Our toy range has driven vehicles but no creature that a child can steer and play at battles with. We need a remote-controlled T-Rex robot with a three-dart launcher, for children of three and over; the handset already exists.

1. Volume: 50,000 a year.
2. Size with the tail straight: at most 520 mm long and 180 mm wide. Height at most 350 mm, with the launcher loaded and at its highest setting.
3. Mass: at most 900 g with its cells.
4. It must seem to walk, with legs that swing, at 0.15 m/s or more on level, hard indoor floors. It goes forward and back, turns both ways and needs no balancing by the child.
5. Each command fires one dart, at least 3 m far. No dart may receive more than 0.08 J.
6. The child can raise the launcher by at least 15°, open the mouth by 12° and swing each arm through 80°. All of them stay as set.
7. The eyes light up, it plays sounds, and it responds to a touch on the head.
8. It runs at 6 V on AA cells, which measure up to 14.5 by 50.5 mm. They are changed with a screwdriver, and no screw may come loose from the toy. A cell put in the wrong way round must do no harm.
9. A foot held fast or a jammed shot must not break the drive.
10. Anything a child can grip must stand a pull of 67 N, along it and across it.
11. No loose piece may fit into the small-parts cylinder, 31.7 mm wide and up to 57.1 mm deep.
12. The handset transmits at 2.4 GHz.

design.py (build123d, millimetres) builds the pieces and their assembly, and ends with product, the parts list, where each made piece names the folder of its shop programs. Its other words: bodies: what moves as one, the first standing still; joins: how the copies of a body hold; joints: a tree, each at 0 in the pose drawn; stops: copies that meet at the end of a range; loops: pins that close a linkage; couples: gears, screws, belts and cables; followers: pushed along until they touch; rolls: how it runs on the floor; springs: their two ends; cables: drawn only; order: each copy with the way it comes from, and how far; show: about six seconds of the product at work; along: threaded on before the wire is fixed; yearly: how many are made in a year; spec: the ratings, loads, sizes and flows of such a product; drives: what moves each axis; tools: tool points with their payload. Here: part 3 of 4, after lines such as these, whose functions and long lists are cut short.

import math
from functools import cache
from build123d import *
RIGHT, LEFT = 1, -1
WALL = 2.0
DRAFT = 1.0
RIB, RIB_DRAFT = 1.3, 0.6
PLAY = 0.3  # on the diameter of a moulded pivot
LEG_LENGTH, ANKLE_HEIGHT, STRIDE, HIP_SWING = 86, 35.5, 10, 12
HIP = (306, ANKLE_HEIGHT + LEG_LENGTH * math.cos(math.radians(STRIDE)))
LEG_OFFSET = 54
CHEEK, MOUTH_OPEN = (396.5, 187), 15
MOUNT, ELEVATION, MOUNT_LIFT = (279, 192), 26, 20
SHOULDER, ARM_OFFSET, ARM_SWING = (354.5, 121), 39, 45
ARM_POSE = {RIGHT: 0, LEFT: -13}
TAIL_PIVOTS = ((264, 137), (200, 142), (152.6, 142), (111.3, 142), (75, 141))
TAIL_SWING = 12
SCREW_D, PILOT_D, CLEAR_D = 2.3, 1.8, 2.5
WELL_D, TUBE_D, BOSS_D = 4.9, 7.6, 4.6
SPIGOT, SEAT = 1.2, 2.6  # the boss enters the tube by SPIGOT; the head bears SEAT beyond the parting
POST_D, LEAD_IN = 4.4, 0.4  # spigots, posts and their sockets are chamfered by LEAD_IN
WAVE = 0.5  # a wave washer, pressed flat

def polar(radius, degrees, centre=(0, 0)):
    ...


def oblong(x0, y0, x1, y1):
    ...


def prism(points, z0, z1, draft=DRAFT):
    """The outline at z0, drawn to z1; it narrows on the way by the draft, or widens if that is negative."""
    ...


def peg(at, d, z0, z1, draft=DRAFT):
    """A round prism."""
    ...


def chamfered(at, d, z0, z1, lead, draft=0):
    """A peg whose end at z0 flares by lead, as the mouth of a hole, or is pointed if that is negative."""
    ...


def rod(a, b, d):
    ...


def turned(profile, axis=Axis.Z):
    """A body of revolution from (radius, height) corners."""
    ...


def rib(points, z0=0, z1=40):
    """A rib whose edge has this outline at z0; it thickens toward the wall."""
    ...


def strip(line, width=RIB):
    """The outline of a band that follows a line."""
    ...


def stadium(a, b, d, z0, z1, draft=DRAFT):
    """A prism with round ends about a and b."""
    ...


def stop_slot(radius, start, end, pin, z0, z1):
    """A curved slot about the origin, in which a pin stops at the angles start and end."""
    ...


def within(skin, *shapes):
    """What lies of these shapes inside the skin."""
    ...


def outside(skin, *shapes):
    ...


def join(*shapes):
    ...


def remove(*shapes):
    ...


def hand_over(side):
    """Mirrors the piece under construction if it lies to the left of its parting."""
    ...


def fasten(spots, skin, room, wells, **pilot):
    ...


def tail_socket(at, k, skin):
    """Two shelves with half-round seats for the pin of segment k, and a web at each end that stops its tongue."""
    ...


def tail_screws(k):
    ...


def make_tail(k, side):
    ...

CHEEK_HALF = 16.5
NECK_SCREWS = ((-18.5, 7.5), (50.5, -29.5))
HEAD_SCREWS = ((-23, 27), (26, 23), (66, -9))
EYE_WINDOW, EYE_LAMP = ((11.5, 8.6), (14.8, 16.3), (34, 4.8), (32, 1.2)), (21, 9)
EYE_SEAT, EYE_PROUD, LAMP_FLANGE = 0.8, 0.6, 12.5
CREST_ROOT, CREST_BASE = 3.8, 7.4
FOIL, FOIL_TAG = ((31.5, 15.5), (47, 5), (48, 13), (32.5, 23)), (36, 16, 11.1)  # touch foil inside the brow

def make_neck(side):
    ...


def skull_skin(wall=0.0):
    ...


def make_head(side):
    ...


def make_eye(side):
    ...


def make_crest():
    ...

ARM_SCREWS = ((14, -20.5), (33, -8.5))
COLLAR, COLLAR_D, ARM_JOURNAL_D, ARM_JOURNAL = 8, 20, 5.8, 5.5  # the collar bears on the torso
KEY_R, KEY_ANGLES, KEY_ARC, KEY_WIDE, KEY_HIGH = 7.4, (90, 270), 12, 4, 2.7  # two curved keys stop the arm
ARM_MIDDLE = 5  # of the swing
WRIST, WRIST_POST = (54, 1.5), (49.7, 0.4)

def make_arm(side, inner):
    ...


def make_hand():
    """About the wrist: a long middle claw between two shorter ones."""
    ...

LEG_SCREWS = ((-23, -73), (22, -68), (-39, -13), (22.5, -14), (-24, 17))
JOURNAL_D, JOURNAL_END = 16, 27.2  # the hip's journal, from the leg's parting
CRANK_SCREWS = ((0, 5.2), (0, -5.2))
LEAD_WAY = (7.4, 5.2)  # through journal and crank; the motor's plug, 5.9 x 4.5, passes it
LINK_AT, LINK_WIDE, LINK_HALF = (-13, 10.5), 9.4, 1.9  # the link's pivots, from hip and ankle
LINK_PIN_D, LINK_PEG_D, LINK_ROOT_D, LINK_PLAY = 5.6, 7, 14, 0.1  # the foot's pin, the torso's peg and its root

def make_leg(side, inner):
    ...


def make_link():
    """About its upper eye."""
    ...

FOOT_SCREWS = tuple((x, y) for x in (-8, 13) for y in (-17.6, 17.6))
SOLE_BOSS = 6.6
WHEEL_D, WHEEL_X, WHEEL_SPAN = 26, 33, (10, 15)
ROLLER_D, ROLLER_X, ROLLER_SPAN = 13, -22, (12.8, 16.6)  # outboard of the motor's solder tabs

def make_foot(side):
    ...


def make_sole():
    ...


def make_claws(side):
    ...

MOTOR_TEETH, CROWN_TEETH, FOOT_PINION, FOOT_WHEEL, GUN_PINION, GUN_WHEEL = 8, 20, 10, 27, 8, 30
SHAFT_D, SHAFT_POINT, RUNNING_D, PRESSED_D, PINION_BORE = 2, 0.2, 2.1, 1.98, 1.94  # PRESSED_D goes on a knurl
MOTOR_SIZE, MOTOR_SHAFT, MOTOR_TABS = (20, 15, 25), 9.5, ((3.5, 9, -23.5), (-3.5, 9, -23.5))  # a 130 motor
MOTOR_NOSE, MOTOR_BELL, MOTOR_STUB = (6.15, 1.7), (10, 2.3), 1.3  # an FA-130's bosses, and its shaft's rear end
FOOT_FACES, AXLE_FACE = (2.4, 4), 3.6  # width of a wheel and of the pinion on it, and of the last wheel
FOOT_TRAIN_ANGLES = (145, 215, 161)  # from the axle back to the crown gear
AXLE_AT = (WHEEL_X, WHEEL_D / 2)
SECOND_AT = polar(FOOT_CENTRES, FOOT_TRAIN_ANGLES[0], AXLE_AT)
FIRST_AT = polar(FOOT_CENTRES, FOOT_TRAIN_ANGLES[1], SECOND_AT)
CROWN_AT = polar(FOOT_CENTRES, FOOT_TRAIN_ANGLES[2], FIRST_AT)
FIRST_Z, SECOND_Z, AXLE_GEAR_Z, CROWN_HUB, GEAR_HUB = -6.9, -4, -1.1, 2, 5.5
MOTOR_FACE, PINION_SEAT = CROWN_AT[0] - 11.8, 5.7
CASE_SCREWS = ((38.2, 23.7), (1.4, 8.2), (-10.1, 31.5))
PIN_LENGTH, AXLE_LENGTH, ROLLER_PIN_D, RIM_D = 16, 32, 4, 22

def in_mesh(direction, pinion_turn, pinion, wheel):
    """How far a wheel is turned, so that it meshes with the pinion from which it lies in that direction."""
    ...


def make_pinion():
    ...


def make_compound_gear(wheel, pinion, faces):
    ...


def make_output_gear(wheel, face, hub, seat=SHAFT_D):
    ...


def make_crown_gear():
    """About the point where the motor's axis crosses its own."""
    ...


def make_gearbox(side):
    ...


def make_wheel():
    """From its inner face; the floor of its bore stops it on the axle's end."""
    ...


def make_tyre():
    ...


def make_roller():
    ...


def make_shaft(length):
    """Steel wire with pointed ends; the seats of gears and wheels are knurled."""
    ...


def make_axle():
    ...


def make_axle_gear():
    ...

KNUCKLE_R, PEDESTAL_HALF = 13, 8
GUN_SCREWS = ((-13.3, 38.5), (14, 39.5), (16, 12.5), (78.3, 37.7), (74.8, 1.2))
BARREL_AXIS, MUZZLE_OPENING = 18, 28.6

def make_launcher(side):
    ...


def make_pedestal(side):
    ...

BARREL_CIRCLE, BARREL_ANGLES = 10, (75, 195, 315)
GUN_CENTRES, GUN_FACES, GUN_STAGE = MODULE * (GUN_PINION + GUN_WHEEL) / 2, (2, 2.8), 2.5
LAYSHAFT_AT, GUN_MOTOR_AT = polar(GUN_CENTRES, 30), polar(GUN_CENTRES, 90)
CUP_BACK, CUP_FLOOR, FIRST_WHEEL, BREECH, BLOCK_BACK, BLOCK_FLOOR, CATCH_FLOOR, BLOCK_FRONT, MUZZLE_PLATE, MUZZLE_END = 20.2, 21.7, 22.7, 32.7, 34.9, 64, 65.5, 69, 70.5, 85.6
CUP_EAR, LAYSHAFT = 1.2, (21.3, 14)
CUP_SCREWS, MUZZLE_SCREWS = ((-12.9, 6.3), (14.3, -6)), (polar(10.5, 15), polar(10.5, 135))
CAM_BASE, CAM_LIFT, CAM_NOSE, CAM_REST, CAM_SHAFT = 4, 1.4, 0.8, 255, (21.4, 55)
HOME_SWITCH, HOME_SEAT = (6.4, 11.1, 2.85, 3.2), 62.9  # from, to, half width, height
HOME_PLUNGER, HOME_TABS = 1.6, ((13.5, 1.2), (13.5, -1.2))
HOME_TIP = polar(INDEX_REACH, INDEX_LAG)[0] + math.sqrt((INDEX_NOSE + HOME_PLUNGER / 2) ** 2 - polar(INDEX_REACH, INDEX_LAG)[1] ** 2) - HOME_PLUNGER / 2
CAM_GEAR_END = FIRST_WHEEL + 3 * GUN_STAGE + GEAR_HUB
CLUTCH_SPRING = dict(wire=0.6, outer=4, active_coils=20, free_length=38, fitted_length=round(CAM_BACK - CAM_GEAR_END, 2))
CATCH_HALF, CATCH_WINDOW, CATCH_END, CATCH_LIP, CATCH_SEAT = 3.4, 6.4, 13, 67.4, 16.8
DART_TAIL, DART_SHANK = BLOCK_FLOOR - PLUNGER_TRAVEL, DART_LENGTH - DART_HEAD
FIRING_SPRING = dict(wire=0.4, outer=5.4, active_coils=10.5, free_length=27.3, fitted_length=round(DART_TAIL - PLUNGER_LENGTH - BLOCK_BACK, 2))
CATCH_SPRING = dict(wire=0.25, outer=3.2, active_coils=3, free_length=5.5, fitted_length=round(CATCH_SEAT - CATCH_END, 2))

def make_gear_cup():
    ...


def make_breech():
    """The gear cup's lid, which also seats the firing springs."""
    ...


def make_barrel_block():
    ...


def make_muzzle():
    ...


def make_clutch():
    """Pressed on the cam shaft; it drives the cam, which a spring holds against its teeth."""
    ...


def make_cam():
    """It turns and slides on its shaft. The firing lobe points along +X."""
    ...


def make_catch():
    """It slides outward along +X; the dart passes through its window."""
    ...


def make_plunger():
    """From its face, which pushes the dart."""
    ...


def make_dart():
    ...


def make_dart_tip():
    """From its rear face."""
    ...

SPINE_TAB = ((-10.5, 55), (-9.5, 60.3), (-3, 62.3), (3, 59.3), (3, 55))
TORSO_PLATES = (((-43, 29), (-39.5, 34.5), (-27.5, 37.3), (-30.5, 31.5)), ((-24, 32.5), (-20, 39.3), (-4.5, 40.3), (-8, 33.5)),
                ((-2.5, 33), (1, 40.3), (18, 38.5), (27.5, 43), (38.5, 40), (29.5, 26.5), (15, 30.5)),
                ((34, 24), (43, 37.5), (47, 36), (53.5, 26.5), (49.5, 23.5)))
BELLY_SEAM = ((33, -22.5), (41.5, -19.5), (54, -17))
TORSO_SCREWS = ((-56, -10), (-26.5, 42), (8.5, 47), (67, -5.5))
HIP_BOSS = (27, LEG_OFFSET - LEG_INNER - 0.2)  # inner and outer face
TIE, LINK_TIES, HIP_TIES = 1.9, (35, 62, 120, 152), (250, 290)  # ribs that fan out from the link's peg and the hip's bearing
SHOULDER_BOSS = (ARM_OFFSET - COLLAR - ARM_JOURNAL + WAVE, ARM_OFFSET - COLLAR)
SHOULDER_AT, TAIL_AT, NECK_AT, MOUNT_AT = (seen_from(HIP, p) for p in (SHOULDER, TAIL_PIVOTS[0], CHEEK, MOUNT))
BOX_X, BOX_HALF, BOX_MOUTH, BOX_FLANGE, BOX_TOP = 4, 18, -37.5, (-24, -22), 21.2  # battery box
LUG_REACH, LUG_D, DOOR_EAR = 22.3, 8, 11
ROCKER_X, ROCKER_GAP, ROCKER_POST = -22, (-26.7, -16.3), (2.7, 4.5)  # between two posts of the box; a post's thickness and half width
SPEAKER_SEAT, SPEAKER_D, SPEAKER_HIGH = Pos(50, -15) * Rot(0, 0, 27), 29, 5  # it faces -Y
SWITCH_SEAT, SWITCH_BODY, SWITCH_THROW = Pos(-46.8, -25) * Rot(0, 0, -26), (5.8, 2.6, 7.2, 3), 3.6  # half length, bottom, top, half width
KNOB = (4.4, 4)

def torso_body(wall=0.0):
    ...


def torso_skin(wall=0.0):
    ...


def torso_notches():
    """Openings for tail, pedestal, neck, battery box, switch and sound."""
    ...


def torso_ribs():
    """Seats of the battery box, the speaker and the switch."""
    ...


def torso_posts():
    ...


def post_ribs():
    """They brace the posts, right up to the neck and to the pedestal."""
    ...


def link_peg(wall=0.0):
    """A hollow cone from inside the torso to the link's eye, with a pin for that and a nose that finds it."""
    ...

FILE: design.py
@cache
def torso_shell():
    middle, room = torso_skin(WALL / 2), torso_skin(WALL)
    with BuildPart() as piece:
        join(torso_skin())
        join(*within(torso_body(-0.8), *(prism(plate, 12, 36) for plate in TORSO_PLATES)))
        remove(*outside(torso_body(0.4), prism(strip(BELLY_SEAM, 1), 10, 36, -DRAFT)))
        join(prism(SPINE_TAB, PEDESTAL_HALF + 0.2, PEDESTAL_HALF + 2.4, 8))
        join(peg((0, 0), JOURNAL_D + 6, 31, HIP_BOSS[1], 10), peg(SHOULDER_AT, COLLAR_D + 5, 21, SHOULDER_BOSS[1], 5))
        remove(room)
        remove(*torso_notches())
        # hip bearing, and the peg that carries the leg's link
        ties = [*([polar(LINK_ROOT_D / 2 - 0.5, a, LINK_AT), polar(26, a, LINK_AT)] for a in LINK_TIES),
                *([polar(JOURNAL_D / 2 + 1, a), polar(26, a)] for a in HIP_TIES)]
        join(*within(middle, peg((0, 0), JOURNAL_D + 4, HIP_BOSS[0], 36, -DRAFT), peg(LINK_AT, LINK_ROOT_D + 1, HIP_BOSS[0] + 0.3, 36, -DRAFT),
                     *(rib(strip(tie, TIE), HIP_BOSS[0] + 0.5) for tie in ties)))
        join(link_peg())
        remove(peg((0, 0), JOURNAL_D + PLAY - 0.1, 25, 36, -RIB_DRAFT), link_peg(WALL + 0.4))
        # shoulder bearing, with curved recesses for the arm's keys
        join(peg(SHOULDER_AT, COLLAR_D + 2, SHOULDER_BOSS[0], SHOULDER_BOSS[1] - 0.5, -DRAFT))
        remove(peg(SHOULDER_AT, 12.8, 20, SHOULDER_BOSS[0]), peg(SHOULDER_AT, ARM_JOURNAL_D + PLAY, 25, 33, -RIB_DRAFT))
        sweep = ARM_SWING + KEY_ARC
        remove(*(Pos(*SHOULDER_AT) * stop_slot(KEY_R, a + ARM_MIDDLE - sweep, a + ARM_MIDDLE + sweep, KEY_WIDE, SHOULDER_BOSS[1] - KEY_HIGH - 0.2, 33)
                 for a in KEY_ANGLES))
        tail_socket(TAIL_AT, 0, middle)
        join(*within(middle, *torso_ribs()))
        join(*within(middle, *(chamfered(at, POST_D, 0.1, 36, -LEAD_IN, -RIB_DRAFT) for at in torso_posts()), *post_ribs()))
        remove(*within(room, *(peg(at, PILOT_D, 0, 12, RIB_DRAFT) for at in torso_posts())))
    return piece.part


@cache
def make_torso(side):
    with BuildPart() as piece:
        join(torso_shell())
        fasten(TORSO_SCREWS, torso_skin(WALL / 2), torso_skin(WALL), side == RIGHT, cored=11)
        hand_over(side)
    return piece.part


# ---------------------------------------------------------------- hip linkage
CRANK_THICK, BALL_D, CRANK_KEY = 3, 6, (3.25, 3.85)
CRANK_OFFSET = LEG_OFFSET - JOURNAL_END - CRANK_THICK / 2
ROCKER_POSE = math.degrees(math.atan(-ROCKER_X * math.sin(math.radians(STRIDE)) / CRANK_OFFSET))
SPRING_OFFSET, SADDLE_DROP, SADDLE_R, SADDLE_HALF = 12, -3.5, 2.5, 4.3  # a round saddle under each arm spans the whole coil
ROCKER_PIN = (ROCKER_GAP[0] - ROCKER_POST[0], 16)


def spring_edge(side):
    """Where a hip spring meets the rocker: to the left of the hips' middle, and above it."""
    return (Rot(0, 0, ROCKER_POSE) * Pos(-side * SPRING_OFFSET, SADDLE_DROP)).position - Vector(0, SADDLE_R)


# The body sinks as the legs part; two springs under the rocker give back four fifths of that
HIP_SPRING = {s: dict(wire=0.8, outer=7.4, active_coils=7, free_length=19.5, fitted_length=round(spring_edge(s).Y - BOX_FLANGE[1], 2))
              for s in (RIGHT, LEFT)}


@cache
def make_hip_crank():
    """About the hip, in its own middle plane; four pegs flank the screw bosses in the leg's journal, and key it there."""
    half = CRANK_THICK / 2
    with BuildPart() as piece:
        with BuildSketch():
            Circle(JOURNAL_D / 2 + 2.5)
            Polygon((-5, 8), (ROCKER_X + 1.5, 2.2), (ROCKER_X + 1.5, -2.2), (-5, -8), align=None)
            RectangleRounded(*LEAD_WAY, 0.8, mode=Mode.SUBTRACT)
            with Locations(*CRANK_SCREWS):
                Circle(CLEAR_D / 2, mode=Mode.SUBTRACT)
        extrude(amount=half, both=True)
        join(*(peg((a * CRANK_KEY[0], b * CRANK_KEY[1]), 2.2, half, half + 2.5, 3) for a in (1, -1) for b in (1, -1)))
        join(Pos(ROCKER_X, 0) * (Solid.make_sphere(BALL_D / 2) & peg((0, 0), 2 * BALL_D, -2, 2, 0)))
    return piece.part


@cache
def make_rocker():
    """Z along its pin, forward; a fork at each end takes a crank's ball, and a tongue under each saddle centres a spring."""
    rear, front = ROCKER_GAP[0] - ROCKER_X + 0.2, ROCKER_GAP[1] - ROCKER_X - 0.2
    gap, seat = BALL_D / 2 + 0.1, SADDLE_DROP - SADDLE_R
    fork = [(3, gap + 1.5), (0.7, gap), (-2.4, gap), (-3.6, gap - 1.2)]  # with a lead-in
    tongue = Solid.make_loft([Wire.make_polygon([(x, y, z) for x, z in oblong(-0.6, -half, 0.6, half)]) for y, half in ((seat + 0.3, 2.35), (seat - 2.4, 1.7))])
    with BuildPart() as piece:
        with BuildSketch():
            Rectangle(2 * CRANK_OFFSET - 10, 9.4)
            with Locations((CRANK_OFFSET - 2.5, 0), (2.5 - CRANK_OFFSET, 0)):
                RectangleRounded(9.6, 2 * gap + 8, 2)
            for arm in (1, -1):
                Polygon(*((arm * (CRANK_OFFSET + x), arm * y) for x, y in [*fork, *((x, -y) for x, y in fork[::-1])]), align=None, mode=Mode.SUBTRACT)
        extrude(amount=1.6, both=True)
        for x in (SPRING_OFFSET, -SPRING_OFFSET):
            join(*(peg((x, SADDLE_DROP), 2 * SADDLE_R, 0, end, 0) for end in (SADDLE_HALF, -SADDLE_HALF)), Pos(x, 0) * tongue)
        join(*(peg((0, 0), 6, 0, end) for end in (rear, front)))
        remove(peg((0, 0), RUNNING_D, rear, front, 0), *(peg((x, SADDLE_DROP), 2, end, end / 5) for x in (SPRING_OFFSET, -SPRING_OFFSET)
                                                         for end in (SADDLE_HALF, -SADDLE_HALF)))
    return piece.part


# ---------------------------------------------------------------- battery box and board: about the hips, Z up
CELL_D, CELL_LENGTH, CELL_OFFSET = 14.3, 50.3, 8.1  # AA cells, IEC LR6
CELLS = [(BOX_X + x * CELL_OFFSET, y * CELL_OFFSET) for x, y in ((1, 1), (1, -1), (-1, -1), (-1, 1))]  # in series; the first and third have their plus up
BOX_FLOOR, DOOR_THICK, STRIP, CONTACT_WIDTH, SPRING_PEG_D = BOX_TOP - 1.6, 2.2, 0.4, 8.2, 3.5
DOOR_RIB, GUARD = (1.8, 3.6), STRIP + 0.6  # a rib's width and height; shoulders that keep a reversed cell's flat end off the plus contact
CELL_SPRING = dict(wire=0.45, outer=4.7, active_coils=4, free_length=9, fitted_length=round(BOX_FLOOR - BOX_MOUTH - CELL_LENGTH - 2 * STRIP, 2))
TAB_WIDTH, TAB_OFFSET, TAB_HEIGHT, TAB_RADIUS = 3, 6.2, 5, 0.4
PLUS_PEG, PLUS_PEG_D, PEG_PLAY = (0, -5.2), 1.88, 0.12
TERMINAL_LENGTH = {True: CONTACT_WIDTH, False: 11.4}  # minus and plus
RETAINER = (6, 0.5)  # a washer on its thread keeps each screw in the door
LUGS = ((BOX_X - LUG_REACH, 0), (BOX_X + LUG_REACH, 0))
BOARD_Z, BOARD_THICK, BOARD_OUTLINE = 26, 1.2, (-27, -20, 38, 20)
BOARD_SCREWS, BOARD_RESTS = ((-8, -10), (16, 7)), ((-8, 7), (16, -10))
PH, XH = (2, 0.95, -2.8, 1.7, 6, 8), (2.5, 1.2, -3.4, 2.35, 7, 9.8)  # JST series: pitch, end wall, back, front, the socket's and the plug's top
SOCKETS = {"supply": (-15, 14.5, 2, XH), "right motor": (1, -15.5, 2, PH), "left motor": (1, 15.5, 2, PH), "speaker": (32, -13, 2, PH),
           "launcher": (-14, -1, 4, PH), "head": (29, 0, 5, PH)}  # x, y, ways and series
SMALL_SOCKETS = ("right motor", "left motor", "speaker")


def square(half):
    return oblong(BOX_X - half, -half, BOX_X + half, half)


def well_skin(wall=0.0):
    return prism(square(BOX_HALF - 1.7 + wall), BOX_MOUTH, BOX_FLOOR + wall, RIB_DRAFT)


def guards(cell, turn, z0, z1):
    """Two shoulders beside a plus contact, which only the cell's nub reaches between."""
    near = CONTACT_WIDTH / 2 + 0.2
    return [Pos(*CELLS[cell]) * prism(oblong(near, -3, near + RIB, 3), z0, z1).rotate(Axis.Z, turn + a) for a in (0, 180)]


def rocker_bore():
    return rod((ROCKER_PIN[0] - 1, 0, 0), (sum(ROCKER_PIN) + 0.1, 0, 0), PRESSED_D)


@cache
def make_battery_box():
    low, high = BOX_FLANGE
    dividers = [oblong(-3.5, -0.5, 3.5, 0.5), oblong(-0.5, -3.5, 0.5, 3.5), *(oblong(s * 12.7, -0.5, s * 16.6, 0.5) for s in (1, -1)),
                *(oblong(-0.5, s * 12.7, 0.5, s * 16.6) for s in (1, -1))]
    with BuildPart() as piece:
        join(prism(square(BOX_HALF), low, BOX_TOP, RIB_DRAFT), prism(square(BOX_HALF), low, BOX_MOUTH, RIB_DRAFT))
        join(prism(oblong(ROCKER_X - 8.5, -16.5, BOX_X, 16.5), low, high), prism(oblong(BOX_X, -11, LUGS[1][0] + LUG_D / 2 + 0.5, 11), low, high))
        join(*(stadium(at, (BOX_X + (at[0] - BOX_X) * 0.7, 0), LUG_D, BOX_MOUTH, low, -RIB_DRAFT) for at in LUGS))
        # two posts carry the rocker's pin, the front one against the wall
        wide = ROCKER_POST[1]
        join(*(rib(oblong(x0, -wide, x1, wide), 4, high - 0.5) for x0, x1 in ((ROCKER_PIN[0], ROCKER_GAP[0]), (ROCKER_GAP[1], BOX_X - BOX_HALF + 1))))
        remove(rocker_bore())
        remove(well_skin(), *(peg(at, 4, BOX_MOUTH, BOX_MOUTH + 4, 0) for at in LUGS), *(peg(at, 3.7, BOX_MOUTH, low) for at in LUGS))
        join(*(Pos(BOX_X, 0) * rib(d, -12, BOX_FLOOR + 0.5) for d in dividers))
        join(*guards(0, 0, BOX_FLOOR, BOX_FLOOR - GUARD), *guards(2, 90, BOX_FLOOR, BOX_FLOOR - GUARD))
        # pegs of the cells' springs, of the hip springs and of the board
        join(*(peg(CELLS[k], SPRING_PEG_D, BOX_FLOOR, BOX_FLOOR - 2.2, 0) for k in (1, 3)),
             *(peg((ROCKER_X, y), 5.5, high, high + 2, 8) for y in (SPRING_OFFSET, -SPRING_OFFSET)))
        join(Pos(*CELLS[0]) * peg(PLUS_PEG, PLUS_PEG_D, BOX_FLOOR, BOX_FLOOR - 1.1, 0))
        join(*(peg(at, BOSS_D + 0.2, BOX_TOP, BOARD_Z) for at in BOARD_SCREWS), *(peg(at, 2.6, BOX_TOP, BOARD_Z) for at in BOARD_RESTS))
        remove(*(peg(at, PILOT_D, BOARD_Z, BOX_TOP - 0.6, RIB_DRAFT) for at in BOARD_SCREWS))
        remove(*(Pos(*CELLS[k]) * prism(oblong(-TAB_WIDTH / 2 - 0.1, TAB_OFFSET - 0.7, TAB_WIDTH / 2 + 0.1, TAB_OFFSET + 0.5), BOX_FLOOR - 0.1,
                                        BOX_TOP, 0) for k in (0, 3)))
    return piece.part


@cache
def make_battery_door():
    with BuildPart() as piece:
        with BuildSketch(Plane.XY.offset(BOX_MOUTH)):
            with Locations((BOX_X, 0)):
                RectangleRounded(2 * BOX_HALF - 0.4, 2 * BOX_HALF - 0.4, 1)
                SlotCenterToCenter(2 * LUG_REACH, DOOR_EAR)
            with Locations(*LUGS):
                Circle(1.65, mode=Mode.SUBTRACT)
        extrude(amount=-DOOR_THICK)
        # outside, a rib runs round both screws, and others reach from it under the cells
        face, (wide, high) = BOX_MOUTH - DOOR_THICK, DOOR_RIB
        join(*(prism(oblong(x - wide / 2, math.copysign(DOOR_EAR / 2 - 1, y), x + wide / 2, math.copysign(BOX_HALF - 2, y)), face, face - high + 1)
               for x, y in CELLS))
        join(stadium(*LUGS, DOOR_EAR - 0.6, face, face - high) - stadium(*LUGS, DOOR_EAR - 0.6 - 2 * wide, face, face - high, -DRAFT))
        remove(*(peg(at, RETAINER[0] + 0.2, BOX_MOUTH, BOX_MOUTH - RETAINER[1], 0) for at in LUGS))
        join(prism(square(BOX_HALF - 1.85), BOX_MOUTH, BOX_MOUTH + 1, 8) - prism(square(BOX_HALF - 2.75), BOX_MOUTH, BOX_MOUTH + 1,
                                                                                 -8) - prism(oblong(-20, -13, 30, 13), BOX_MOUTH, BOX_MOUTH + 2, 0)
             - prism(oblong(BOX_X - 13, -20, BOX_X + 13, 20), BOX_MOUTH, BOX_MOUTH + 2, 0))
        join(*(peg(CELLS[k], SPRING_PEG_D, BOX_MOUTH, BOX_MOUTH + 2.2, 0) for k in (0, 2)))
        join(*(guard for k in (1, 3) for guard in guards(k, 0, BOX_MOUTH, BOX_MOUTH + GUARD)))
    return piece.part

@cache
def make_bridge():
    """From the hole under a spring, along +X to the next cell's plus."""
    with BuildPart() as piece:
        with BuildSketch():
            with Locations((CELL_OFFSET, 0)):
                RectangleRounded(2 * CELL_OFFSET + CONTACT_WIDTH, CONTACT_WIDTH, 1)
            Circle((SPRING_PEG_D + PEG_PLAY) / 2, mode=Mode.SUBTRACT)
        extrude(amount=STRIP)
    return piece.part


@cache
def make_terminal(minus):
    """A contact whose solder tab stands up through the box's floor."""
    bend = TAB_OFFSET - STRIP / 2 - TAB_RADIUS
    with BuildPart() as piece:
        with BuildSketch():
            with Locations((0, CONTACT_WIDTH / 2)):
                RectangleRounded(CONTACT_WIDTH, TERMINAL_LENGTH[minus], 1, align=(Align.CENTER, Align.MAX))
            with Locations((0, bend / 2)):
                Rectangle(TAB_WIDTH, bend)
            with Locations((0, 0) if minus else PLUS_PEG):
                Circle(((SPRING_PEG_D if minus else PLUS_PEG_D) + PEG_PLAY) / 2, mode=Mode.SUBTRACT)
        extrude(amount=STRIP)
        with BuildSketch(Plane.YZ):
            with Locations((bend, STRIP + TAB_RADIUS)):
                Circle(STRIP + TAB_RADIUS)
                Circle(TAB_RADIUS, mode=Mode.SUBTRACT)
                Rectangle(2, 2, align=(Align.MIN, Align.MAX), mode=Mode.INTERSECT)
            with Locations((TAB_OFFSET, STRIP + TAB_RADIUS)):
                Rectangle(STRIP, TAB_HEIGHT - STRIP - TAB_RADIUS, align=(Align.CENTER, Align.MIN))
        extrude(amount=TAB_WIDTH / 2, both=True)
    return piece.part


@cache
def make_board():
    x0, y0, x1, y1 = BOARD_OUTLINE
    with BuildPart() as piece:
        with BuildSketch():
            with Locations(((x0 + x1) / 2, (y0 + y1) / 2)):
                Rectangle(x1 - x0, y1 - y0)
            with Locations(*BOARD_SCREWS):
                Circle(1.35, mode=Mode.SUBTRACT)
        extrude(amount=BOARD_THICK)
    return piece.part


# ---------------------------------------------------------------- springs and bought parts
def ring(bore, outer, z0, z1):
    return turned([(bore / 2, z0), (outer / 2, z0), (outer / 2, z1), (bore / 2, z1)])


@cache
def make_spring(wire, outer, fitted_length):
    with BuildPart() as piece:
        join(ring(outer - 2 * wire, outer, 0, fitted_length))
    return piece.part


def coil(spring):
    return spring["wire"], spring["outer"], spring["fitted_length"]


@cache
def make_screw(d, length, head_d, head_high, point):
    """A pan head with a cross recess."""
    with BuildPart() as piece:
        join(turned([(0, -length), (d * (0.11 if point > 1 else 0.38), -length), (d / 2, point - length), (d / 2, 0), (head_d / 2, 0),
                     (head_d / 2, 0.55 * head_high), (0.32 * head_d, head_high), (0, head_high)]))
        remove(*(prism(oblong(-0.27 * head_d, -0.25, 0.27 * head_d, 0.25), head_high, 0.35 * head_high, 5).rotate(Axis.Z, a) for a in (0, 90)))
    return piece.part


@cache
def make_washer(bore, outer, z0, z1):
    with BuildPart() as piece:
        join(ring(bore, outer, z0, z1))
    return piece.part


@cache
def make_motor():
    wide, flat, long = MOTOR_SIZE
    with BuildPart() as piece:
        with BuildSketch():
            Circle(wide / 2)
            Rectangle(wide + 1, flat, mode=Mode.INTERSECT)
        extrude(amount=-long)
        join(peg((0, 0), MOTOR_BELL[0], -long, -long - MOTOR_BELL[1], 0), peg((0, 0), MOTOR_NOSE[0], 0, MOTOR_NOSE[1], 0),
             *(rod((x, flat / 2 - 1, z), (x, y + 0.6, z), 1.2) for x, y, z in MOTOR_TABS))
        remove(peg((0, 0), SHAFT_D + 0.06, -long - 3, 2, 0))
    return piece.part


@cache
def make_motor_shaft():
    with BuildPart() as piece:
        join(peg((0, 0), SHAFT_D, -MOTOR_SIZE[2] - MOTOR_BELL[1] - MOTOR_STUB, MOTOR_SHAFT, 0))
    return piece.part


@cache
def make_cell():
    r = CELL_D / 2
    with BuildPart() as piece:
        join(turned([(0, 0), (r - 0.4, 0), (r, 0.5), (r, 48.6), (r - 0.4, 49.1), (2.55, 49.1), (2.55, CELL_LENGTH), (0, CELL_LENGTH)]))
    return piece.part


@cache
def make_lamp():
    with BuildPart() as piece:
        join(turned([(0, 0), (1.9, 0), (1.9, 1), (1.5, 1), (1.5, 3.66), (1.1, 4.7), (0.15, 5.16), (0, 5.16)]))
        join(*(prism(oblong(x - 0.25, -0.25, x + 0.25, 0.25), 0, -4, 0) for x in (-1.25, 1.25)))
    return piece.part


@cache
def make_speaker():
    """It faces -Y."""
    r, half = SPEAKER_D / 2, SPEAKER_HIGH / 2
    with BuildPart() as piece:
        join(turned([(0, 0.5 - half), (4, 1.5 - half), (r - 2, 0.3 - half), (r - 2, -half), (r, -half), (r, half), (7, half), (7, half + 3),
                     (0, half + 3)], Axis.Y))
        join(*(rod((x, half - 1, 0), (x, half + 2, 0), 1.6) for x in (-9.8, 9.8)))
    return piece.part


@cache
def make_switch():
    length, low, high, wide = SWITCH_BODY
    with BuildPart() as piece:
        join(prism(oblong(-length, low, length, high), -wide, wide, 0), *(rod((x, high - 1, 0), (x, high + 3.5, 0), 1) for x in (-3, 0, 3)))
        remove(prism(oblong(-(KNOB[0] + SWITCH_THROW) / 2, low - 1, (KNOB[0] + SWITCH_THROW) / 2, low + 2.5), -KNOB[1] / 2 - 0.05, KNOB[1] / 2 + 0.05,
                     0))
    return piece.part


@cache
def make_switch_knob():
    with BuildPart() as piece:
        with BuildSketch():
            with Locations((-SWITCH_THROW / 2, SWITCH_BODY[1] + 2.45)):
                RectangleRounded(KNOB[0], 9.8, 0.6, align=(Align.CENTER, Align.MAX))
        extrude(amount=KNOB[1] / 2, both=True)
    return piece.part


@cache
def make_home_switch():
    """Its plunger points along -X."""
    near, far, half, high = HOME_SWITCH
    with BuildPart() as piece:
        join(prism(oblong(near, -half, far, half), 0, high, 0),
             *(prism(oblong(far - 1, y - 0.35, x + 0.4, y + 0.35), high / 2 - 0.15, high / 2 + 0.15, 0) for x, y in HOME_TABS))
        remove(prism(oblong(near - 1, -HOME_PLUNGER / 2 - 0.03, far - 0.8, HOME_PLUNGER / 2 + 0.03), (high - HOME_PLUNGER) / 2 - 0.03,
                     (high + HOME_PLUNGER) / 2 + 0.03, 0))
    return piece.part


@cache
def make_home_plunger():
    """Pressed in by a lobe of the cam's index track."""
    _, far, _, high = HOME_SWITCH
    with BuildPart() as piece:
        join(stadium((HOME_TIP + HOME_PLUNGER / 2, 0), (far - 2.2, 0), HOME_PLUNGER, (high - HOME_PLUNGER) / 2, (high + HOME_PLUNGER) / 2,
                     0))
    return piece.part


@cache
def make_socket(ways, series):
    pitch, end, back, front, high, _ = series
    half = ways * pitch / 2 + end
    with BuildPart() as piece:
        join(prism(oblong(-half, back, half, front), 0, high, 0))
        remove(prism(oblong(0.5 - half, back + 0.5, half - 0.5, front - 0.5), 1.2, high, 0),
               prism(oblong(1.9 - half, front - 0.7, half - 1.9, front + 0.3), 1.8, high, 0))
    return piece.part


@cache
def make_plug(ways, series):
    """Its key runs in the socket's slot."""
    pitch, end, back, front, high, top = series
    half = ways * pitch / 2 + end
    with BuildPart() as piece:
        join(prism(oblong(0.49 - half, back + 0.49, half - 0.49, front - 0.49), 1.2, high, 0), prism(oblong(-half, back, half, front), high, top, 0))
        join(prism(oblong(2 - half, front - 0.7, half - 2, front), 2.5, high, 0))
    return piece.part


@cache
def make_foil():
    """As it lies, stuck to the skull's wall."""
    with BuildPart() as piece:
        back, face = (skull_skin(WALL).moved(Pos(0, -step, -step)) for step in (0.03, 0.15))
        join((prism(FOIL, CREST_ROOT + 0.5, 25, 0) & back) - face)
    return piece.part


# ---------------------------------------------------------------- where everything stands
SIDES = (RIGHT, LEFT)
SIDE_VIEW, FLIP = Rot(90, 0, 0), Rot(180, 0, 0)


def upright(at, angle=0):
    return Pos(at[0], 0, at[1]) * SIDE_VIEW * Rot(0, 0, angle)


def forward(x, y, z):
    """In a side view: Z along its X, and Y up."""
    return Location(Plane((x, y, z), x_dir=(0, 0, -1), z_dir=(1, 0, 0)))


def facing(side):
    return Location() if side == RIGHT else FLIP


TORSO, HEAD, GUN, PEDESTAL = upright(HIP), upright(CHEEK), upright(MOUNT, ELEVATION), upright(MOUNT)
BELLY, BORE = Pos(HIP[0], 0, HIP[1]), GUN * forward(0, BARREL_AXIS, 0)
BOARD, ROCKER = BELLY * Pos(0, 0, BOARD_Z), TORSO * forward(ROCKER_X, 0, 0) * Rot(0, 0, ROCKER_POSE)
SOCKET = {name: BOARD * Pos(x, y, BOARD_THICK) for name, (x, y, *_) in SOCKETS.items()}
SPEAKER, SWITCH = TORSO * SPEAKER_SEAT, TORSO * SWITCH_SEAT
TAIL = [upright(at) for at in TAIL_PIVOTS]
LEG = {s: Pos(0, -s * LEG_OFFSET, 0) * upright(HIP, s * STRIDE) for s in SIDES}
LINK = {s: Pos(0, -s * LEG_OFFSET, 0) * TORSO * Pos(*LINK_AT) * Rot(0, 0, s * STRIDE) for s in SIDES}
CRANK = {s: Pos(0, -s * CRANK_OFFSET, 0) * upright(HIP, s * STRIDE) * facing(s) for s in SIDES}
ARM = {s: Pos(0, -s * ARM_OFFSET, 0) * upright(SHOULDER, ARM_POSE[s]) for s in SIDES}
ARM_END = {s: ARM[s] * facing(-s) * Pos(0, 0, COLLAR + ARM_JOURNAL) for s in SIDES}  # Z into the torso
FOOT = {s: Pos(HIP[0] + s * LEG_LENGTH * math.sin(math.radians(STRIDE)), -s * LEG_OFFSET, 0) for s in SIDES}
CASE = {s: FOOT[s] * SIDE_VIEW for s in SIDES}
FOOT_MOTOR = {s: CASE[s] * forward(MOTOR_FACE, CROWN_AT[1], 0) * Rot(0, 0, 90) for s in SIDES}
GUN_MOTOR = BORE * Pos(*GUN_MOTOR_AT, CUP_BACK) * Rot(0, 0, 180)
MOTORS = [FOOT_MOTOR[RIGHT], FOOT_MOTOR[LEFT], GUN_MOTOR]
HUBS = [CASE[s] * Pos(*AXLE_AT) * facing(end) * Pos(0, 0, WHEEL_SPAN[0]) for s in SIDES for end in SIDES]
HOME = BORE * Pos(0, 0, HOME_SEAT) * Rot(0, 0, CAM_REST)
BARREL = [BORE * Rot(0, 0, a) for a in BARREL_ANGLES]
DARTS = [b * Pos(BARREL_CIRCLE, 0, DART_TAIL) * Rot(0, -90, 0) for b in BARREL]
LAMPS = [HEAD * Pos(*EYE_LAMP) * facing(s) * Pos(0, 0, LAMP_FLANGE) for s in SIDES]
CELL_SPRINGS = [BELLY * Pos(*at, BOX_FLOOR - STRIP - CELL_SPRING["fitted_length"] if k % 2 else BOX_MOUTH + STRIP) for k, at in enumerate(CELLS)]
CELL_PLACES = [BELLY * Pos(*at, BOX_MOUTH + STRIP + CELL_LENGTH) * FLIP if k % 2 else BELLY * Pos(*at, BOX_FLOOR - STRIP - CELL_LENGTH)
               for k, at in enumerate(CELLS)]
BRIDGES = [BELLY * Pos(*CELLS[k], z) * Rot(0, 0, turn) for k, z, turn in ((0, BOX_MOUTH, -90), (1, BOX_FLOOR - STRIP, 180), (2, BOX_MOUTH, 90))]
PLUS, MINUS = (BELLY * Pos(*CELLS[k], BOX_FLOOR - STRIP) for k in (0, 3))

FIRST_TURN = in_mesh(FOOT_TRAIN_ANGLES[2] + 180, 0, FOOT_PINION, FOOT_WHEEL)
SECOND_TURN = in_mesh(FOOT_TRAIN_ANGLES[1] + 180, FIRST_TURN, FOOT_PINION, FOOT_WHEEL)
AXLE_TURN = in_mesh(FOOT_TRAIN_ANGLES[0] + 180, SECOND_TURN, FOOT_PINION, FOOT_WHEEL)
GUN_GEARS, turn = [], 0
for stage, (at, direction) in enumerate(((LAYSHAFT_AT, -30), ((0, 0), 210), (LAYSHAFT_AT, 30), ((0, 0), 210))):
    turn = in_mesh(direction, turn, GUN_PINION, GUN_WHEEL)
    GUN_GEARS.append(BORE * Pos(*at, FIRST_WHEEL + stage * GUN_STAGE) * Rot(0, 0, turn))


def seats(frame, spots, side=RIGHT):
    return [frame * Pos(*at) * facing(side) * Pos(0, 0, SEAT) for at in spots]


LONG_SCREWS = {  # by what they close
    "torso": seats(TORSO, TORSO_SCREWS), "neck": seats(HEAD, NECK_SCREWS), "head": seats(HEAD, [(0, 0), *HEAD_SCREWS]),
    "launcher": seats(GUN, [(0, 0), *GUN_SCREWS]),
    "cup": [BORE * Pos(*at, BREECH - CUP_EAR) * FLIP for at in CUP_SCREWS], "muzzle": [BORE * Pos(*at, MUZZLE_PLATE) for at in MUZZLE_SCREWS],
    **{f"tail {k + 1}": seats(TAIL[k], tail_screws(k)) for k in range(4)},
}
SHORT_SCREWS = {"tail 5": seats(TAIL[4], tail_screws(4)), "board": [BOARD * Pos(*at, BOARD_THICK) for at in BOARD_SCREWS]}
NAME = {RIGHT: "right", LEFT: "left"}
for s, name in NAME.items():
    LONG_SCREWS |= {f"{name} leg": seats(LEG[s], LEG_SCREWS, -s),
                    f"{name} crank": [CRANK[s] * Pos(*at, -CRANK_THICK / 2) * FLIP for at in CRANK_SCREWS],
                    f"{name} gearbox": seats(CASE[s], CASE_SCREWS),
                    f"{name} sole": [FOOT[s] * Pos(*at, SOLE_BOSS + SPIGOT - SEAT) * FLIP for at in FOOT_SCREWS],
                    f"{name} shoulder": [ARM_END[s] * Pos(0, 0, 1)]}
    SHORT_SCREWS[f"{name} arm"] = seats(ARM[s], ARM_SCREWS, -s)

if __name__ == "__main__":
    assembly = Compound(children=[
        TORSO * make_torso(RIGHT),  # Torso right-1
        TORSO * make_torso(LEFT),  # Torso left-1
        HEAD * make_neck(RIGHT),  # Neck right-1
        HEAD * make_neck(LEFT),  # Neck left-1
        HEAD * make_head(RIGHT),  # Head right-1
        HEAD * make_head(LEFT),  # Head left-1
        HEAD * make_eye(RIGHT),  # Eye lens right-1
        HEAD * make_eye(LEFT),  # Eye lens left-1
        HEAD * make_crest(),  # Crest-1
        *[place * make_lamp() for place in LAMPS],  # Eye LED
        HEAD * make_foil(),  # Touch foil-1
        *[frame * make_washer(8.4, 16, 0, WAVE) for frame in (HEAD * Pos(0, 0, CHEEK_HALF), GUN * Pos(0, 0, PEDESTAL_HALF))],  # Pivot wave washer
        ARM[RIGHT] * make_arm(RIGHT, False),  # Right arm outer-1
        ARM[RIGHT] * make_arm(RIGHT, True),  # Right arm inner-1
        ARM[LEFT] * make_arm(LEFT, False),  # Left arm outer-1
        ARM[LEFT] * make_arm(LEFT, True),  # Left arm inner-1
        *[ARM[s] * Pos(*WRIST) * make_hand() for s in SIDES],  # Hand
        *[ARM_END[s] * Pos(0, 0, -WAVE) * make_washer(6.4, 12, 0, WAVE) for s in SIDES],  # Shoulder wave washer
        *[ARM_END[s] * make_washer(CLEAR_D, 12, 0, 1) for s in SIDES],  # Shoulder washer
        TAIL[0] * make_tail(0, RIGHT),  # Tail 1 right-1
        TAIL[0] * make_tail(0, LEFT),  # Tail 1 left-1
        TAIL[1] * make_tail(1, RIGHT),  # Tail 2 right-1
        TAIL[1] * make_tail(1, LEFT),  # Tail 2 left-1
        TAIL[2] * make_tail(2, RIGHT),  # Tail 3 right-1
        TAIL[2] * make_tail(2, LEFT),  # Tail 3 left-1
        TAIL[3] * make_tail(3, RIGHT),  # Tail 4 right-1
        TAIL[3] * make_tail(3, LEFT),  # Tail 4 left-1
        TAIL[4] * make_tail(4, RIGHT),  # Tail 5 right-1
        TAIL[4] * make_tail(4, LEFT),  # Tail 5 left-1
        LEG[RIGHT] * make_leg(RIGHT, False),  # Right leg outer-1
        LEG[RIGHT] * make_leg(RIGHT, True),  # Right leg inner-1
        LEG[LEFT] * make_leg(LEFT, False),  # Left leg outer-1
        LEG[LEFT] * make_leg(LEFT, True),  # Left leg inner-1
        *[LINK[s] * make_link() for s in SIDES],  # Leg link
        *[CRANK[s] * make_hip_crank() for s in SIDES],  # Hip crank
        ROCKER * make_rocker(),  # Rocker-1
        TORSO * forward(ROCKER_PIN[0], 0, 0) * make_shaft(ROCKER_PIN[1]),  # Rocker pin-1
        BELLY * Pos(ROCKER_X, -SPRING_OFFSET, BOX_FLANGE[1]) * make_spring(*coil(HIP_SPRING[RIGHT])),  # Right hip spring-1
        BELLY * Pos(ROCKER_X, SPRING_OFFSET, BOX_FLANGE[1]) * make_spring(*coil(HIP_SPRING[LEFT])),  # Left hip spring-1
        FOOT[RIGHT] * make_foot(RIGHT),  # Right foot cover-1
        FOOT[LEFT] * make_foot(LEFT),  # Left foot cover-1
        FOOT[RIGHT] * make_claws(RIGHT),  # Right claws-1
        FOOT[LEFT] * make_claws(LEFT),  # Left claws-1
        *[FOOT[s] * make_sole() for s in SIDES],  # Sole
        *[CASE[s] * make_gearbox(RIGHT) for s in SIDES],  # Gearbox right
        *[CASE[s] * make_gearbox(LEFT) for s in SIDES],  # Gearbox left
        *[place * make_motor() for place in MOTORS],  # Motor
        *[place * make_motor_shaft() for place in MOTORS],  # Motor rotor
        *[place * Pos(0, 0, seat) * make_pinion() for place, seat in zip(MOTORS, (PINION_SEAT, PINION_SEAT, 1.8))],  # Motor pinion
        *[CASE[s] * Pos(*CROWN_AT) * make_crown_gear() for s in SIDES],  # Crown gear
        *[CASE[s] * Pos(*at, z) * Rot(0, 0, turn) * make_compound_gear(FOOT_WHEEL, FOOT_PINION, FOOT_FACES) for s in SIDES for at, z, turn in ((FIRST_AT, FIRST_Z, FIRST_TURN), (SECOND_AT, SECOND_Z, SECOND_TURN))],  # Foot gear
        *[CASE[s] * Pos(*AXLE_AT, AXLE_GEAR_Z) * Rot(0, 0, AXLE_TURN) * make_axle_gear() for s in SIDES],  # Axle gear
        *[CASE[s] * Pos(*at, -PIN_LENGTH / 2) * make_shaft(PIN_LENGTH) for s in SIDES for at in (CROWN_AT, FIRST_AT, SECOND_AT)],  # Gear pin
        *[CASE[s] * Pos(*AXLE_AT, -AXLE_LENGTH / 2) * make_axle() for s in SIDES],  # Axle
        *[place * make_wheel() for place in HUBS],  # Wheel
        *[place * make_tyre() for place in HUBS],  # Tyre
        *[CASE[s] * Pos(ROLLER_X, ROLLER_D / 2) * facing(end) * Pos(0, 0, ROLLER_SPAN[0]) * make_roller() for s in SIDES for end in SIDES],  # Roller
        PEDESTAL * make_pedestal(RIGHT),  # Pedestal right-1
        PEDESTAL * make_pedestal(LEFT),  # Pedestal left-1
        GUN * make_launcher(RIGHT),  # Launcher right-1
        GUN * make_launcher(LEFT),  # Launcher left-1
        BORE * make_gear_cup(),  # Gear cup-1
        BORE * make_breech(),  # Breech plate-1
        BORE * make_barrel_block(),  # Barrel block-1
        BORE * make_muzzle(),  # Muzzle-1
        *[place * make_compound_gear(GUN_WHEEL, GUN_PINION, GUN_FACES) for place in GUN_GEARS[:3]],  # Launcher gear
        GUN_GEARS[3] * make_output_gear(GUN_WHEEL, GUN_FACES[0], GEAR_HUB),  # Cam gear-1
        BORE * Pos(*LAYSHAFT_AT, LAYSHAFT[0]) * make_shaft(LAYSHAFT[1]),  # Layshaft-1
        BORE * Pos(0, 0, CAM_SHAFT[0]) * make_shaft(CAM_SHAFT[1]),  # Cam shaft-1
        BORE * Rot(0, 0, CAM_REST) * make_cam(),  # Firing cam-1
        BORE * Rot(0, 0, CAM_REST) * make_clutch(),  # Cam clutch-1
        BORE * Pos(0, 0, CAM_GEAR_END) * make_spring(*coil(CLUTCH_SPRING)),  # Clutch spring-1
        HOME * make_home_switch(),  # Home switch-1
        HOME * make_home_plunger(),  # Home switch plunger-1
        *[b * make_catch() for b in BARREL],  # Catch
        *[b * Pos(CATCH_END, 0, (CATCH_FLOOR + BLOCK_FRONT) / 2) * Rot(0, 90, 0) * make_spring(*coil(CATCH_SPRING)) for b in BARREL],  # Catch spring
        *[b * Pos(BARREL_CIRCLE, 0, DART_TAIL) * make_plunger() for b in BARREL],  # Plunger
        *[b * Pos(BARREL_CIRCLE, 0, BLOCK_BACK) * make_spring(*coil(FIRING_SPRING)) for b in BARREL],  # Firing spring
        *[place * make_dart() for place in DARTS],  # Dart
        *[place * Pos(DART_SHANK, 0, 0) * make_dart_tip() for place in DARTS],  # Dart tip
        BELLY * make_battery_box(),  # Battery box-1
        BELLY * make_battery_door(),  # Battery door-1
        *[place * make_bridge() for place in BRIDGES],  # Bridge contact
        PLUS * make_terminal(False),  # Plus terminal-1
        MINUS * make_terminal(True),  # Minus terminal-1
        *[place * make_spring(*coil(CELL_SPRING)) for place in CELL_SPRINGS],  # Cell spring
        *[place * make_cell() for place in CELL_PLACES],  # Cell
        *[BELLY * Pos(*at, BOX_MOUTH) * FLIP * make_washer(3, 4, -4, 0) for at in LUGS],  # Door insert
        *[BELLY * Pos(*at, BOX_MOUTH) * FLIP * make_washer(3, RETAINER[0], 0, RETAINER[1]) for at in LUGS],  # Door screw retainer
        *[BELLY * Pos(*at, BOX_MOUTH - DOOR_THICK) * FLIP * make_screw(3, 6, 5.6, 2.4, 0.36) for at in LUGS],  # Door screw
        BOARD * make_board(),  # Main board-1
        *[SOCKET[name] * make_socket(2, PH) for name in SMALL_SOCKETS],  # Socket
        *[SOCKET[name] * make_plug(2, PH) for name in SMALL_SOCKETS],  # Plug
        SOCKET["supply"] * make_socket(2, XH),  # Supply socket-1
        SOCKET["supply"] * make_plug(2, XH),  # Supply plug-1
        SOCKET["launcher"] * make_socket(4, PH),  # Launcher socket-1
        SOCKET["launcher"] * make_plug(4, PH),  # Launcher plug-1
        SOCKET["head"] * make_socket(5, PH),  # Head socket-1
        SOCKET["head"] * make_plug(5, PH),  # Head plug-1
        SPEAKER * make_speaker(),  # Speaker-1
        SWITCH * make_switch(),  # Power switch-1
        SWITCH * make_switch_knob(),  # Power switch knob-1
        *[place * make_screw(SCREW_D, 8, 4.4, 1.9, 1.84) for places in LONG_SCREWS.values() for place in places],  # Screw
        *[place * make_screw(SCREW_D, 6, 4.4, 1.9, 1.84) for places in SHORT_SCREWS.values() for place in places],  # Short screw
    ])


# ---------------------------------------------------------------- the product
WHITE, BLACK, NATURAL, STEEL = "white plastic", "black plastic", "#efe9d8 plastic", "steel"
MOTOR = "130-size brushed DC motor 3-6 V, 9000 rpm, 1.2 A stalled, with knurled shaft and suppressor"
SLIDE_SWITCH, DETECTOR = "slide switch SPDT 6 V 3 A", "detector switch 5.7 x 4.7 x 3.2, 0.3 N, closes at 0.6 of 1.8 mm, 12 V 50 mA"
TO_RIGHT, TO_LEFT, UP, DOWN = [0, -1, 0], [0, 1, 0], [0, 0, 1], [0, 0, -1]


def spot(frame, *point):
    return [round(v, 3) for v in (frame * Pos(*point)).position]


def way(frame, *direction):
    return [round(v, 5) for v in ((frame * Pos(*direction)).position - frame.position).normalized()]


def made(names, material, finish):
    return {name: {"folder": name.lower().replace(" ", "_"), "material": material, "finish": finish} for name in names}


def copies(name, *numbers):
    return [f"{name}-{n}" for n in numbers]


def halves(name):
    return [f"{name} right", f"{name} left"]


def first(names):
    return [f"{name}-1" for name in names]


def screws(*groups):
    found = []
    for name, table in (("Screw", LONG_SCREWS), ("Short screw", SHORT_SCREWS)):
        owners = [group for group, places in table.items() for _ in places]
        found += [f"{name}-{k + 1}" for k, group in enumerate(owners) if group in groups]
    return found


def put(names, source=None, travel=None):
    step = {"put": [names] if isinstance(names, str) else names}
    return {**step, "from": source, "travel": travel} if source else step


def group(name, *steps):
    return {"group": name, "steps": list(steps)}


def hinge(name, on, moves, frame, at=(0, 0, 0), axis=TO_RIGHT, **more):
    return {"name": name, "type": "hinge", "on": on, "moves": moves, "at": spot(frame, *at), "axis": axis, **more}


def slide(name, on, frame, at, axis, travel, **more):
    return {"name": name, "type": "slide", "on": on, "moves": name, "at": spot(frame, *at), "axis": axis, "range": [0, travel], **more}


def stops(joint, ends, between):
    return [{"joint": joint, "at": end, "between": between} for end in ends]


AHEAD, BACK = way(BORE, 0, 0, 1), way(BORE, 0, 0, -1)
TAILS = [f"Tail {k + 1}" for k in range(5)]
pieces = {
    **made([half for name in ("Torso", "Neck", "Head", "Launcher", "Pedestal", *TAILS) for half in halves(name)], "ABS", WHITE),
    **made([f"{side} {half}" for side in ("Right", "Left") for half in ("arm outer", "arm inner", "leg outer")], "ABS", WHITE),
    **made(["Right leg inner", "Left leg inner"], "polycarbonate (PC)", WHITE),  # for the hips' journals
    **made(["Right foot cover", "Left foot cover", "Sole", "Wheel", "Battery box", "Battery door"], "ABS", WHITE),
    **made([*halves("Gearbox"), "Gear cup", "Breech plate", "Barrel block"], "PA6", "light grey plastic"), **made(["Muzzle"], "PA6", BLACK),
    **made(["Crest", "Hand", "Right claws", "Left claws"], "TPE", BLACK), **made(["Dart tip"], "TPE", "#dcdcdc plastic"),
    **made(["Dart"], "PP", "#dcdcdc plastic"),
    **made(halves("Eye lens"), "acrylic", "#3c78d8 plastic"), **made(["Tyre"], "rubber NR", "black rubber"),
    **made(["Leg link", "Hip crank", "Rocker", "Roller", "Crown gear", "Foot gear", "Axle gear", "Launcher gear", "Cam gear", "Firing cam", "Catch",
            "Plunger"], "acetal (POM)", NATURAL), **made(["Motor pinion", "Cam clutch"], "PA6", NATURAL),
    **made(["Axle", "Cam shaft", "Rocker pin"], "cold-heading steel C10C", "nickel"),
    **made(["Bridge contact", "Plus terminal", "Minus terminal"], "brass C260", "nickel"),
    **made(["Right hip spring", "Left hip spring", "Firing spring", "Catch spring", "Clutch spring"], "spring steel", STEEL),
    **made(["Cell spring"], "spring steel", "nickel"), **made(["Main board"], "FR4", "green"),
    "Screw": {"bought": "TAPPING 2.3x8", "finish": "blackened steel"}, "Short screw": {"bought": "TAPPING 2.3x6", "finish": "blackened steel"},
    "Door screw": {"bought": "ISO7045 M3x6"}, "Door insert": {"bought": "INSERT M3x4"}, "Gear pin": {"bought": "ISO2338 2x16"},
    "Layshaft": {"bought": "ISO2338 2x14"},
    **{f"{name} wave washer": {"bought": f"light wave spring {size} x 0.2, free height 1.3, 25 N at 0.5", "material": "spring steel", "finish": STEEL,
                               "flexible": True}
       for name, size in (("Pivot", "8.4 x 16"), ("Shoulder", "6.4 x 12"))},
    "Shoulder washer": {"bought": "large flat washer 2.5 x 12 x 1", "material": "steel", "finish": "zinc steel", "grams": 0.8},
    "Cell": {"bought": "CELL AA", "grams": 23}, "Eye LED": {"bought": "LED 3", "finish": "blue"},
    "Motor": {"bought": MOTOR, "finish": "zinc steel", "grams": 17}, "Motor rotor": {"bought": MOTOR, "finish": STEEL, "grams": 0.7},
    "Power switch": {"bought": SLIDE_SWITCH, "finish": "zinc steel", "grams": 1},
    "Power switch knob": {"bought": SLIDE_SWITCH, "finish": BLACK, "grams": 0.2},
    "Home switch": {"bought": DETECTOR, "finish": BLACK, "grams": 0.15}, "Home switch plunger": {"bought": DETECTOR, "finish": BLACK, "grams": 0.02},
    "Door screw retainer": {"bought": "nylon retaining washer for M3, 6 x 0.5", "material": "PA6", "finish": NATURAL, "grams": 0.02},
    "Speaker": {"bought": "speaker 29 mm, 8 ohm 0.5 W", "finish": BLACK, "grams": 6},
    "Touch foil": {"bought": "self-adhesive copper foil 19 x 12", "material": "copper", "finish": "copper", "grams": 0.1},
    "Socket": {"bought": "JST PH header B2B-PH-K, 2 A", "finish": NATURAL, "grams": 0.15},
    "Plug": {"bought": "JST PH plug PHR-2, 2 A", "finish": NATURAL, "grams": 0.1},
    "Supply socket": {"bought": "JST XH header B2B-XH-A, 3 A", "finish": NATURAL, "grams": 0.3},
    "Supply plug": {"bought": "JST XH plug XHP-2, 3 A", "finish": NATURAL, "grams": 0.2},
    "Launcher socket": {"bought": "JST PH header B4B-PH-K, 2 A", "finish": NATURAL, "grams": 0.2},
    "Launcher plug": {"bought": "JST PH plug PHR-4, 2 A", "finish": NATURAL, "grams": 0.15},
    "Head socket": {"bought": "JST PH header B5B-PH-K, 2 A", "finish": NATURAL, "grams": 0.25},
    "Head plug": {"bought": "JST PH plug PHR-5, 2 A", "finish": NATURAL, "grams": 0.2},
}

# Body, head, tail and switch. The right foot is the base: the body rises on it as the legs pass each other.
bodies = {"right foot": [], "torso": [*first([*halves("Torso"), *halves("Neck"), *halves("Pedestal"), "Battery box", "Battery door", "Plus terminal",
                                              "Minus terminal", "Main board", "Launcher socket", "Launcher plug", "Head socket", "Head plug",
                                              "Supply socket", "Supply plug", "Speaker", "Power switch", "Rocker pin",
                                              "Right hip spring", "Left hip spring"]), *screws("torso", "neck", "board"),
                                      *(f"{name}-{n + 1}" for name, count in (("Bridge contact", 3), ("Cell spring", 4), ("Cell", 4),
                                                                              ("Door insert", 2), ("Door screw", 2), ("Door screw retainer", 2),
                                                                              ("Socket", 3), ("Plug", 3)) for n in range(count))],
          "rocker": ["Rocker-1"], "switch": ["Power switch knob-1"],
          "head": [*first([*halves("Head"), *halves("Eye lens"), "Crest", "Touch foil", "Pivot wave washer"]), *copies("Eye LED", 1, 2),
                   *screws("head")],
          **{name.lower(): [*first(halves(name)), *screws(name.lower())] for name in TAILS}}
joints = [hinge("mouth", "torso", "head", HEAD, range=[0, MOUTH_OPEN], holds_by=["Pivot wave washer-1", "Neck right-1"]),
          hinge("rocker", "torso", "rocker", ROCKER, axis=[1, 0, 0]),
          slide("switch", "torso", SWITCH, (0, SWITCH_BODY[1], 0), way(SWITCH, 1, 0, 0), SWITCH_THROW,
                holds_by=["Power switch knob-1", "Power switch-1"]),
          *(hinge(f"tail {k + 1}", f"tail {k}" if k else "torso", f"tail {k + 1}", TAIL[k], axis=UP, range=[-TAIL_SWING, TAIL_SWING])
            for k in range(5))]
ends = stops("mouth", (0, MOUTH_OPEN), ["Head right-1", "Neck right-1"])
for k, parent in enumerate(["Torso", *TAILS[:-1]]):
    ends += [{"joint": f"tail {k + 1}", "at": s * TAIL_SWING, "between": [f"{TAILS[k]} {NAME[-s]}-1", f"{parent} {NAME[-s]}-1"]} for s in SIDES]
joins = [[f"Eye lens {name}-1", f"Head {name}-1", "glue"] for name in NAME.values()] + [["Eye LED-1", "Eye lens right-1", "glue"],
                                                                                        ["Eye LED-2", "Eye lens left-1", "glue"],
                                                                                        ["Touch foil-1", "Head right-1", "glue"]]
# The tail segments are solvent-cemented as well as screwed, so that the two leaves of a tongue bend as one
joins += [[*first(halves(name)), "glue"] for name in TAILS]
joins += [[f"Motor pinion-{n}", f"Motor rotor-{n}", "press"] for n in (1, 2, 3)] + [[f"Wheel-{n}", f"Tyre-{n}", "press"] for n in (1, 2, 3, 4)]
# Each crank's ball works in a fork of the rocker; the ratio, which changes by 2 % over the swing, is taken as fixed
couples = [{"follows": "rocker", "drive": "right hip", "ratio": ROCKER_POSE / STRIDE, "between": ["Rocker-1", "Hip crank-1"]},
           {"follows": "left hip", "drive": "rocker", "ratio": -STRIDE / ROCKER_POSE, "between": ["Hip crank-2", "Rocker-1"]}]
loops, springs, drives, followers, order = [], [], [], [], []
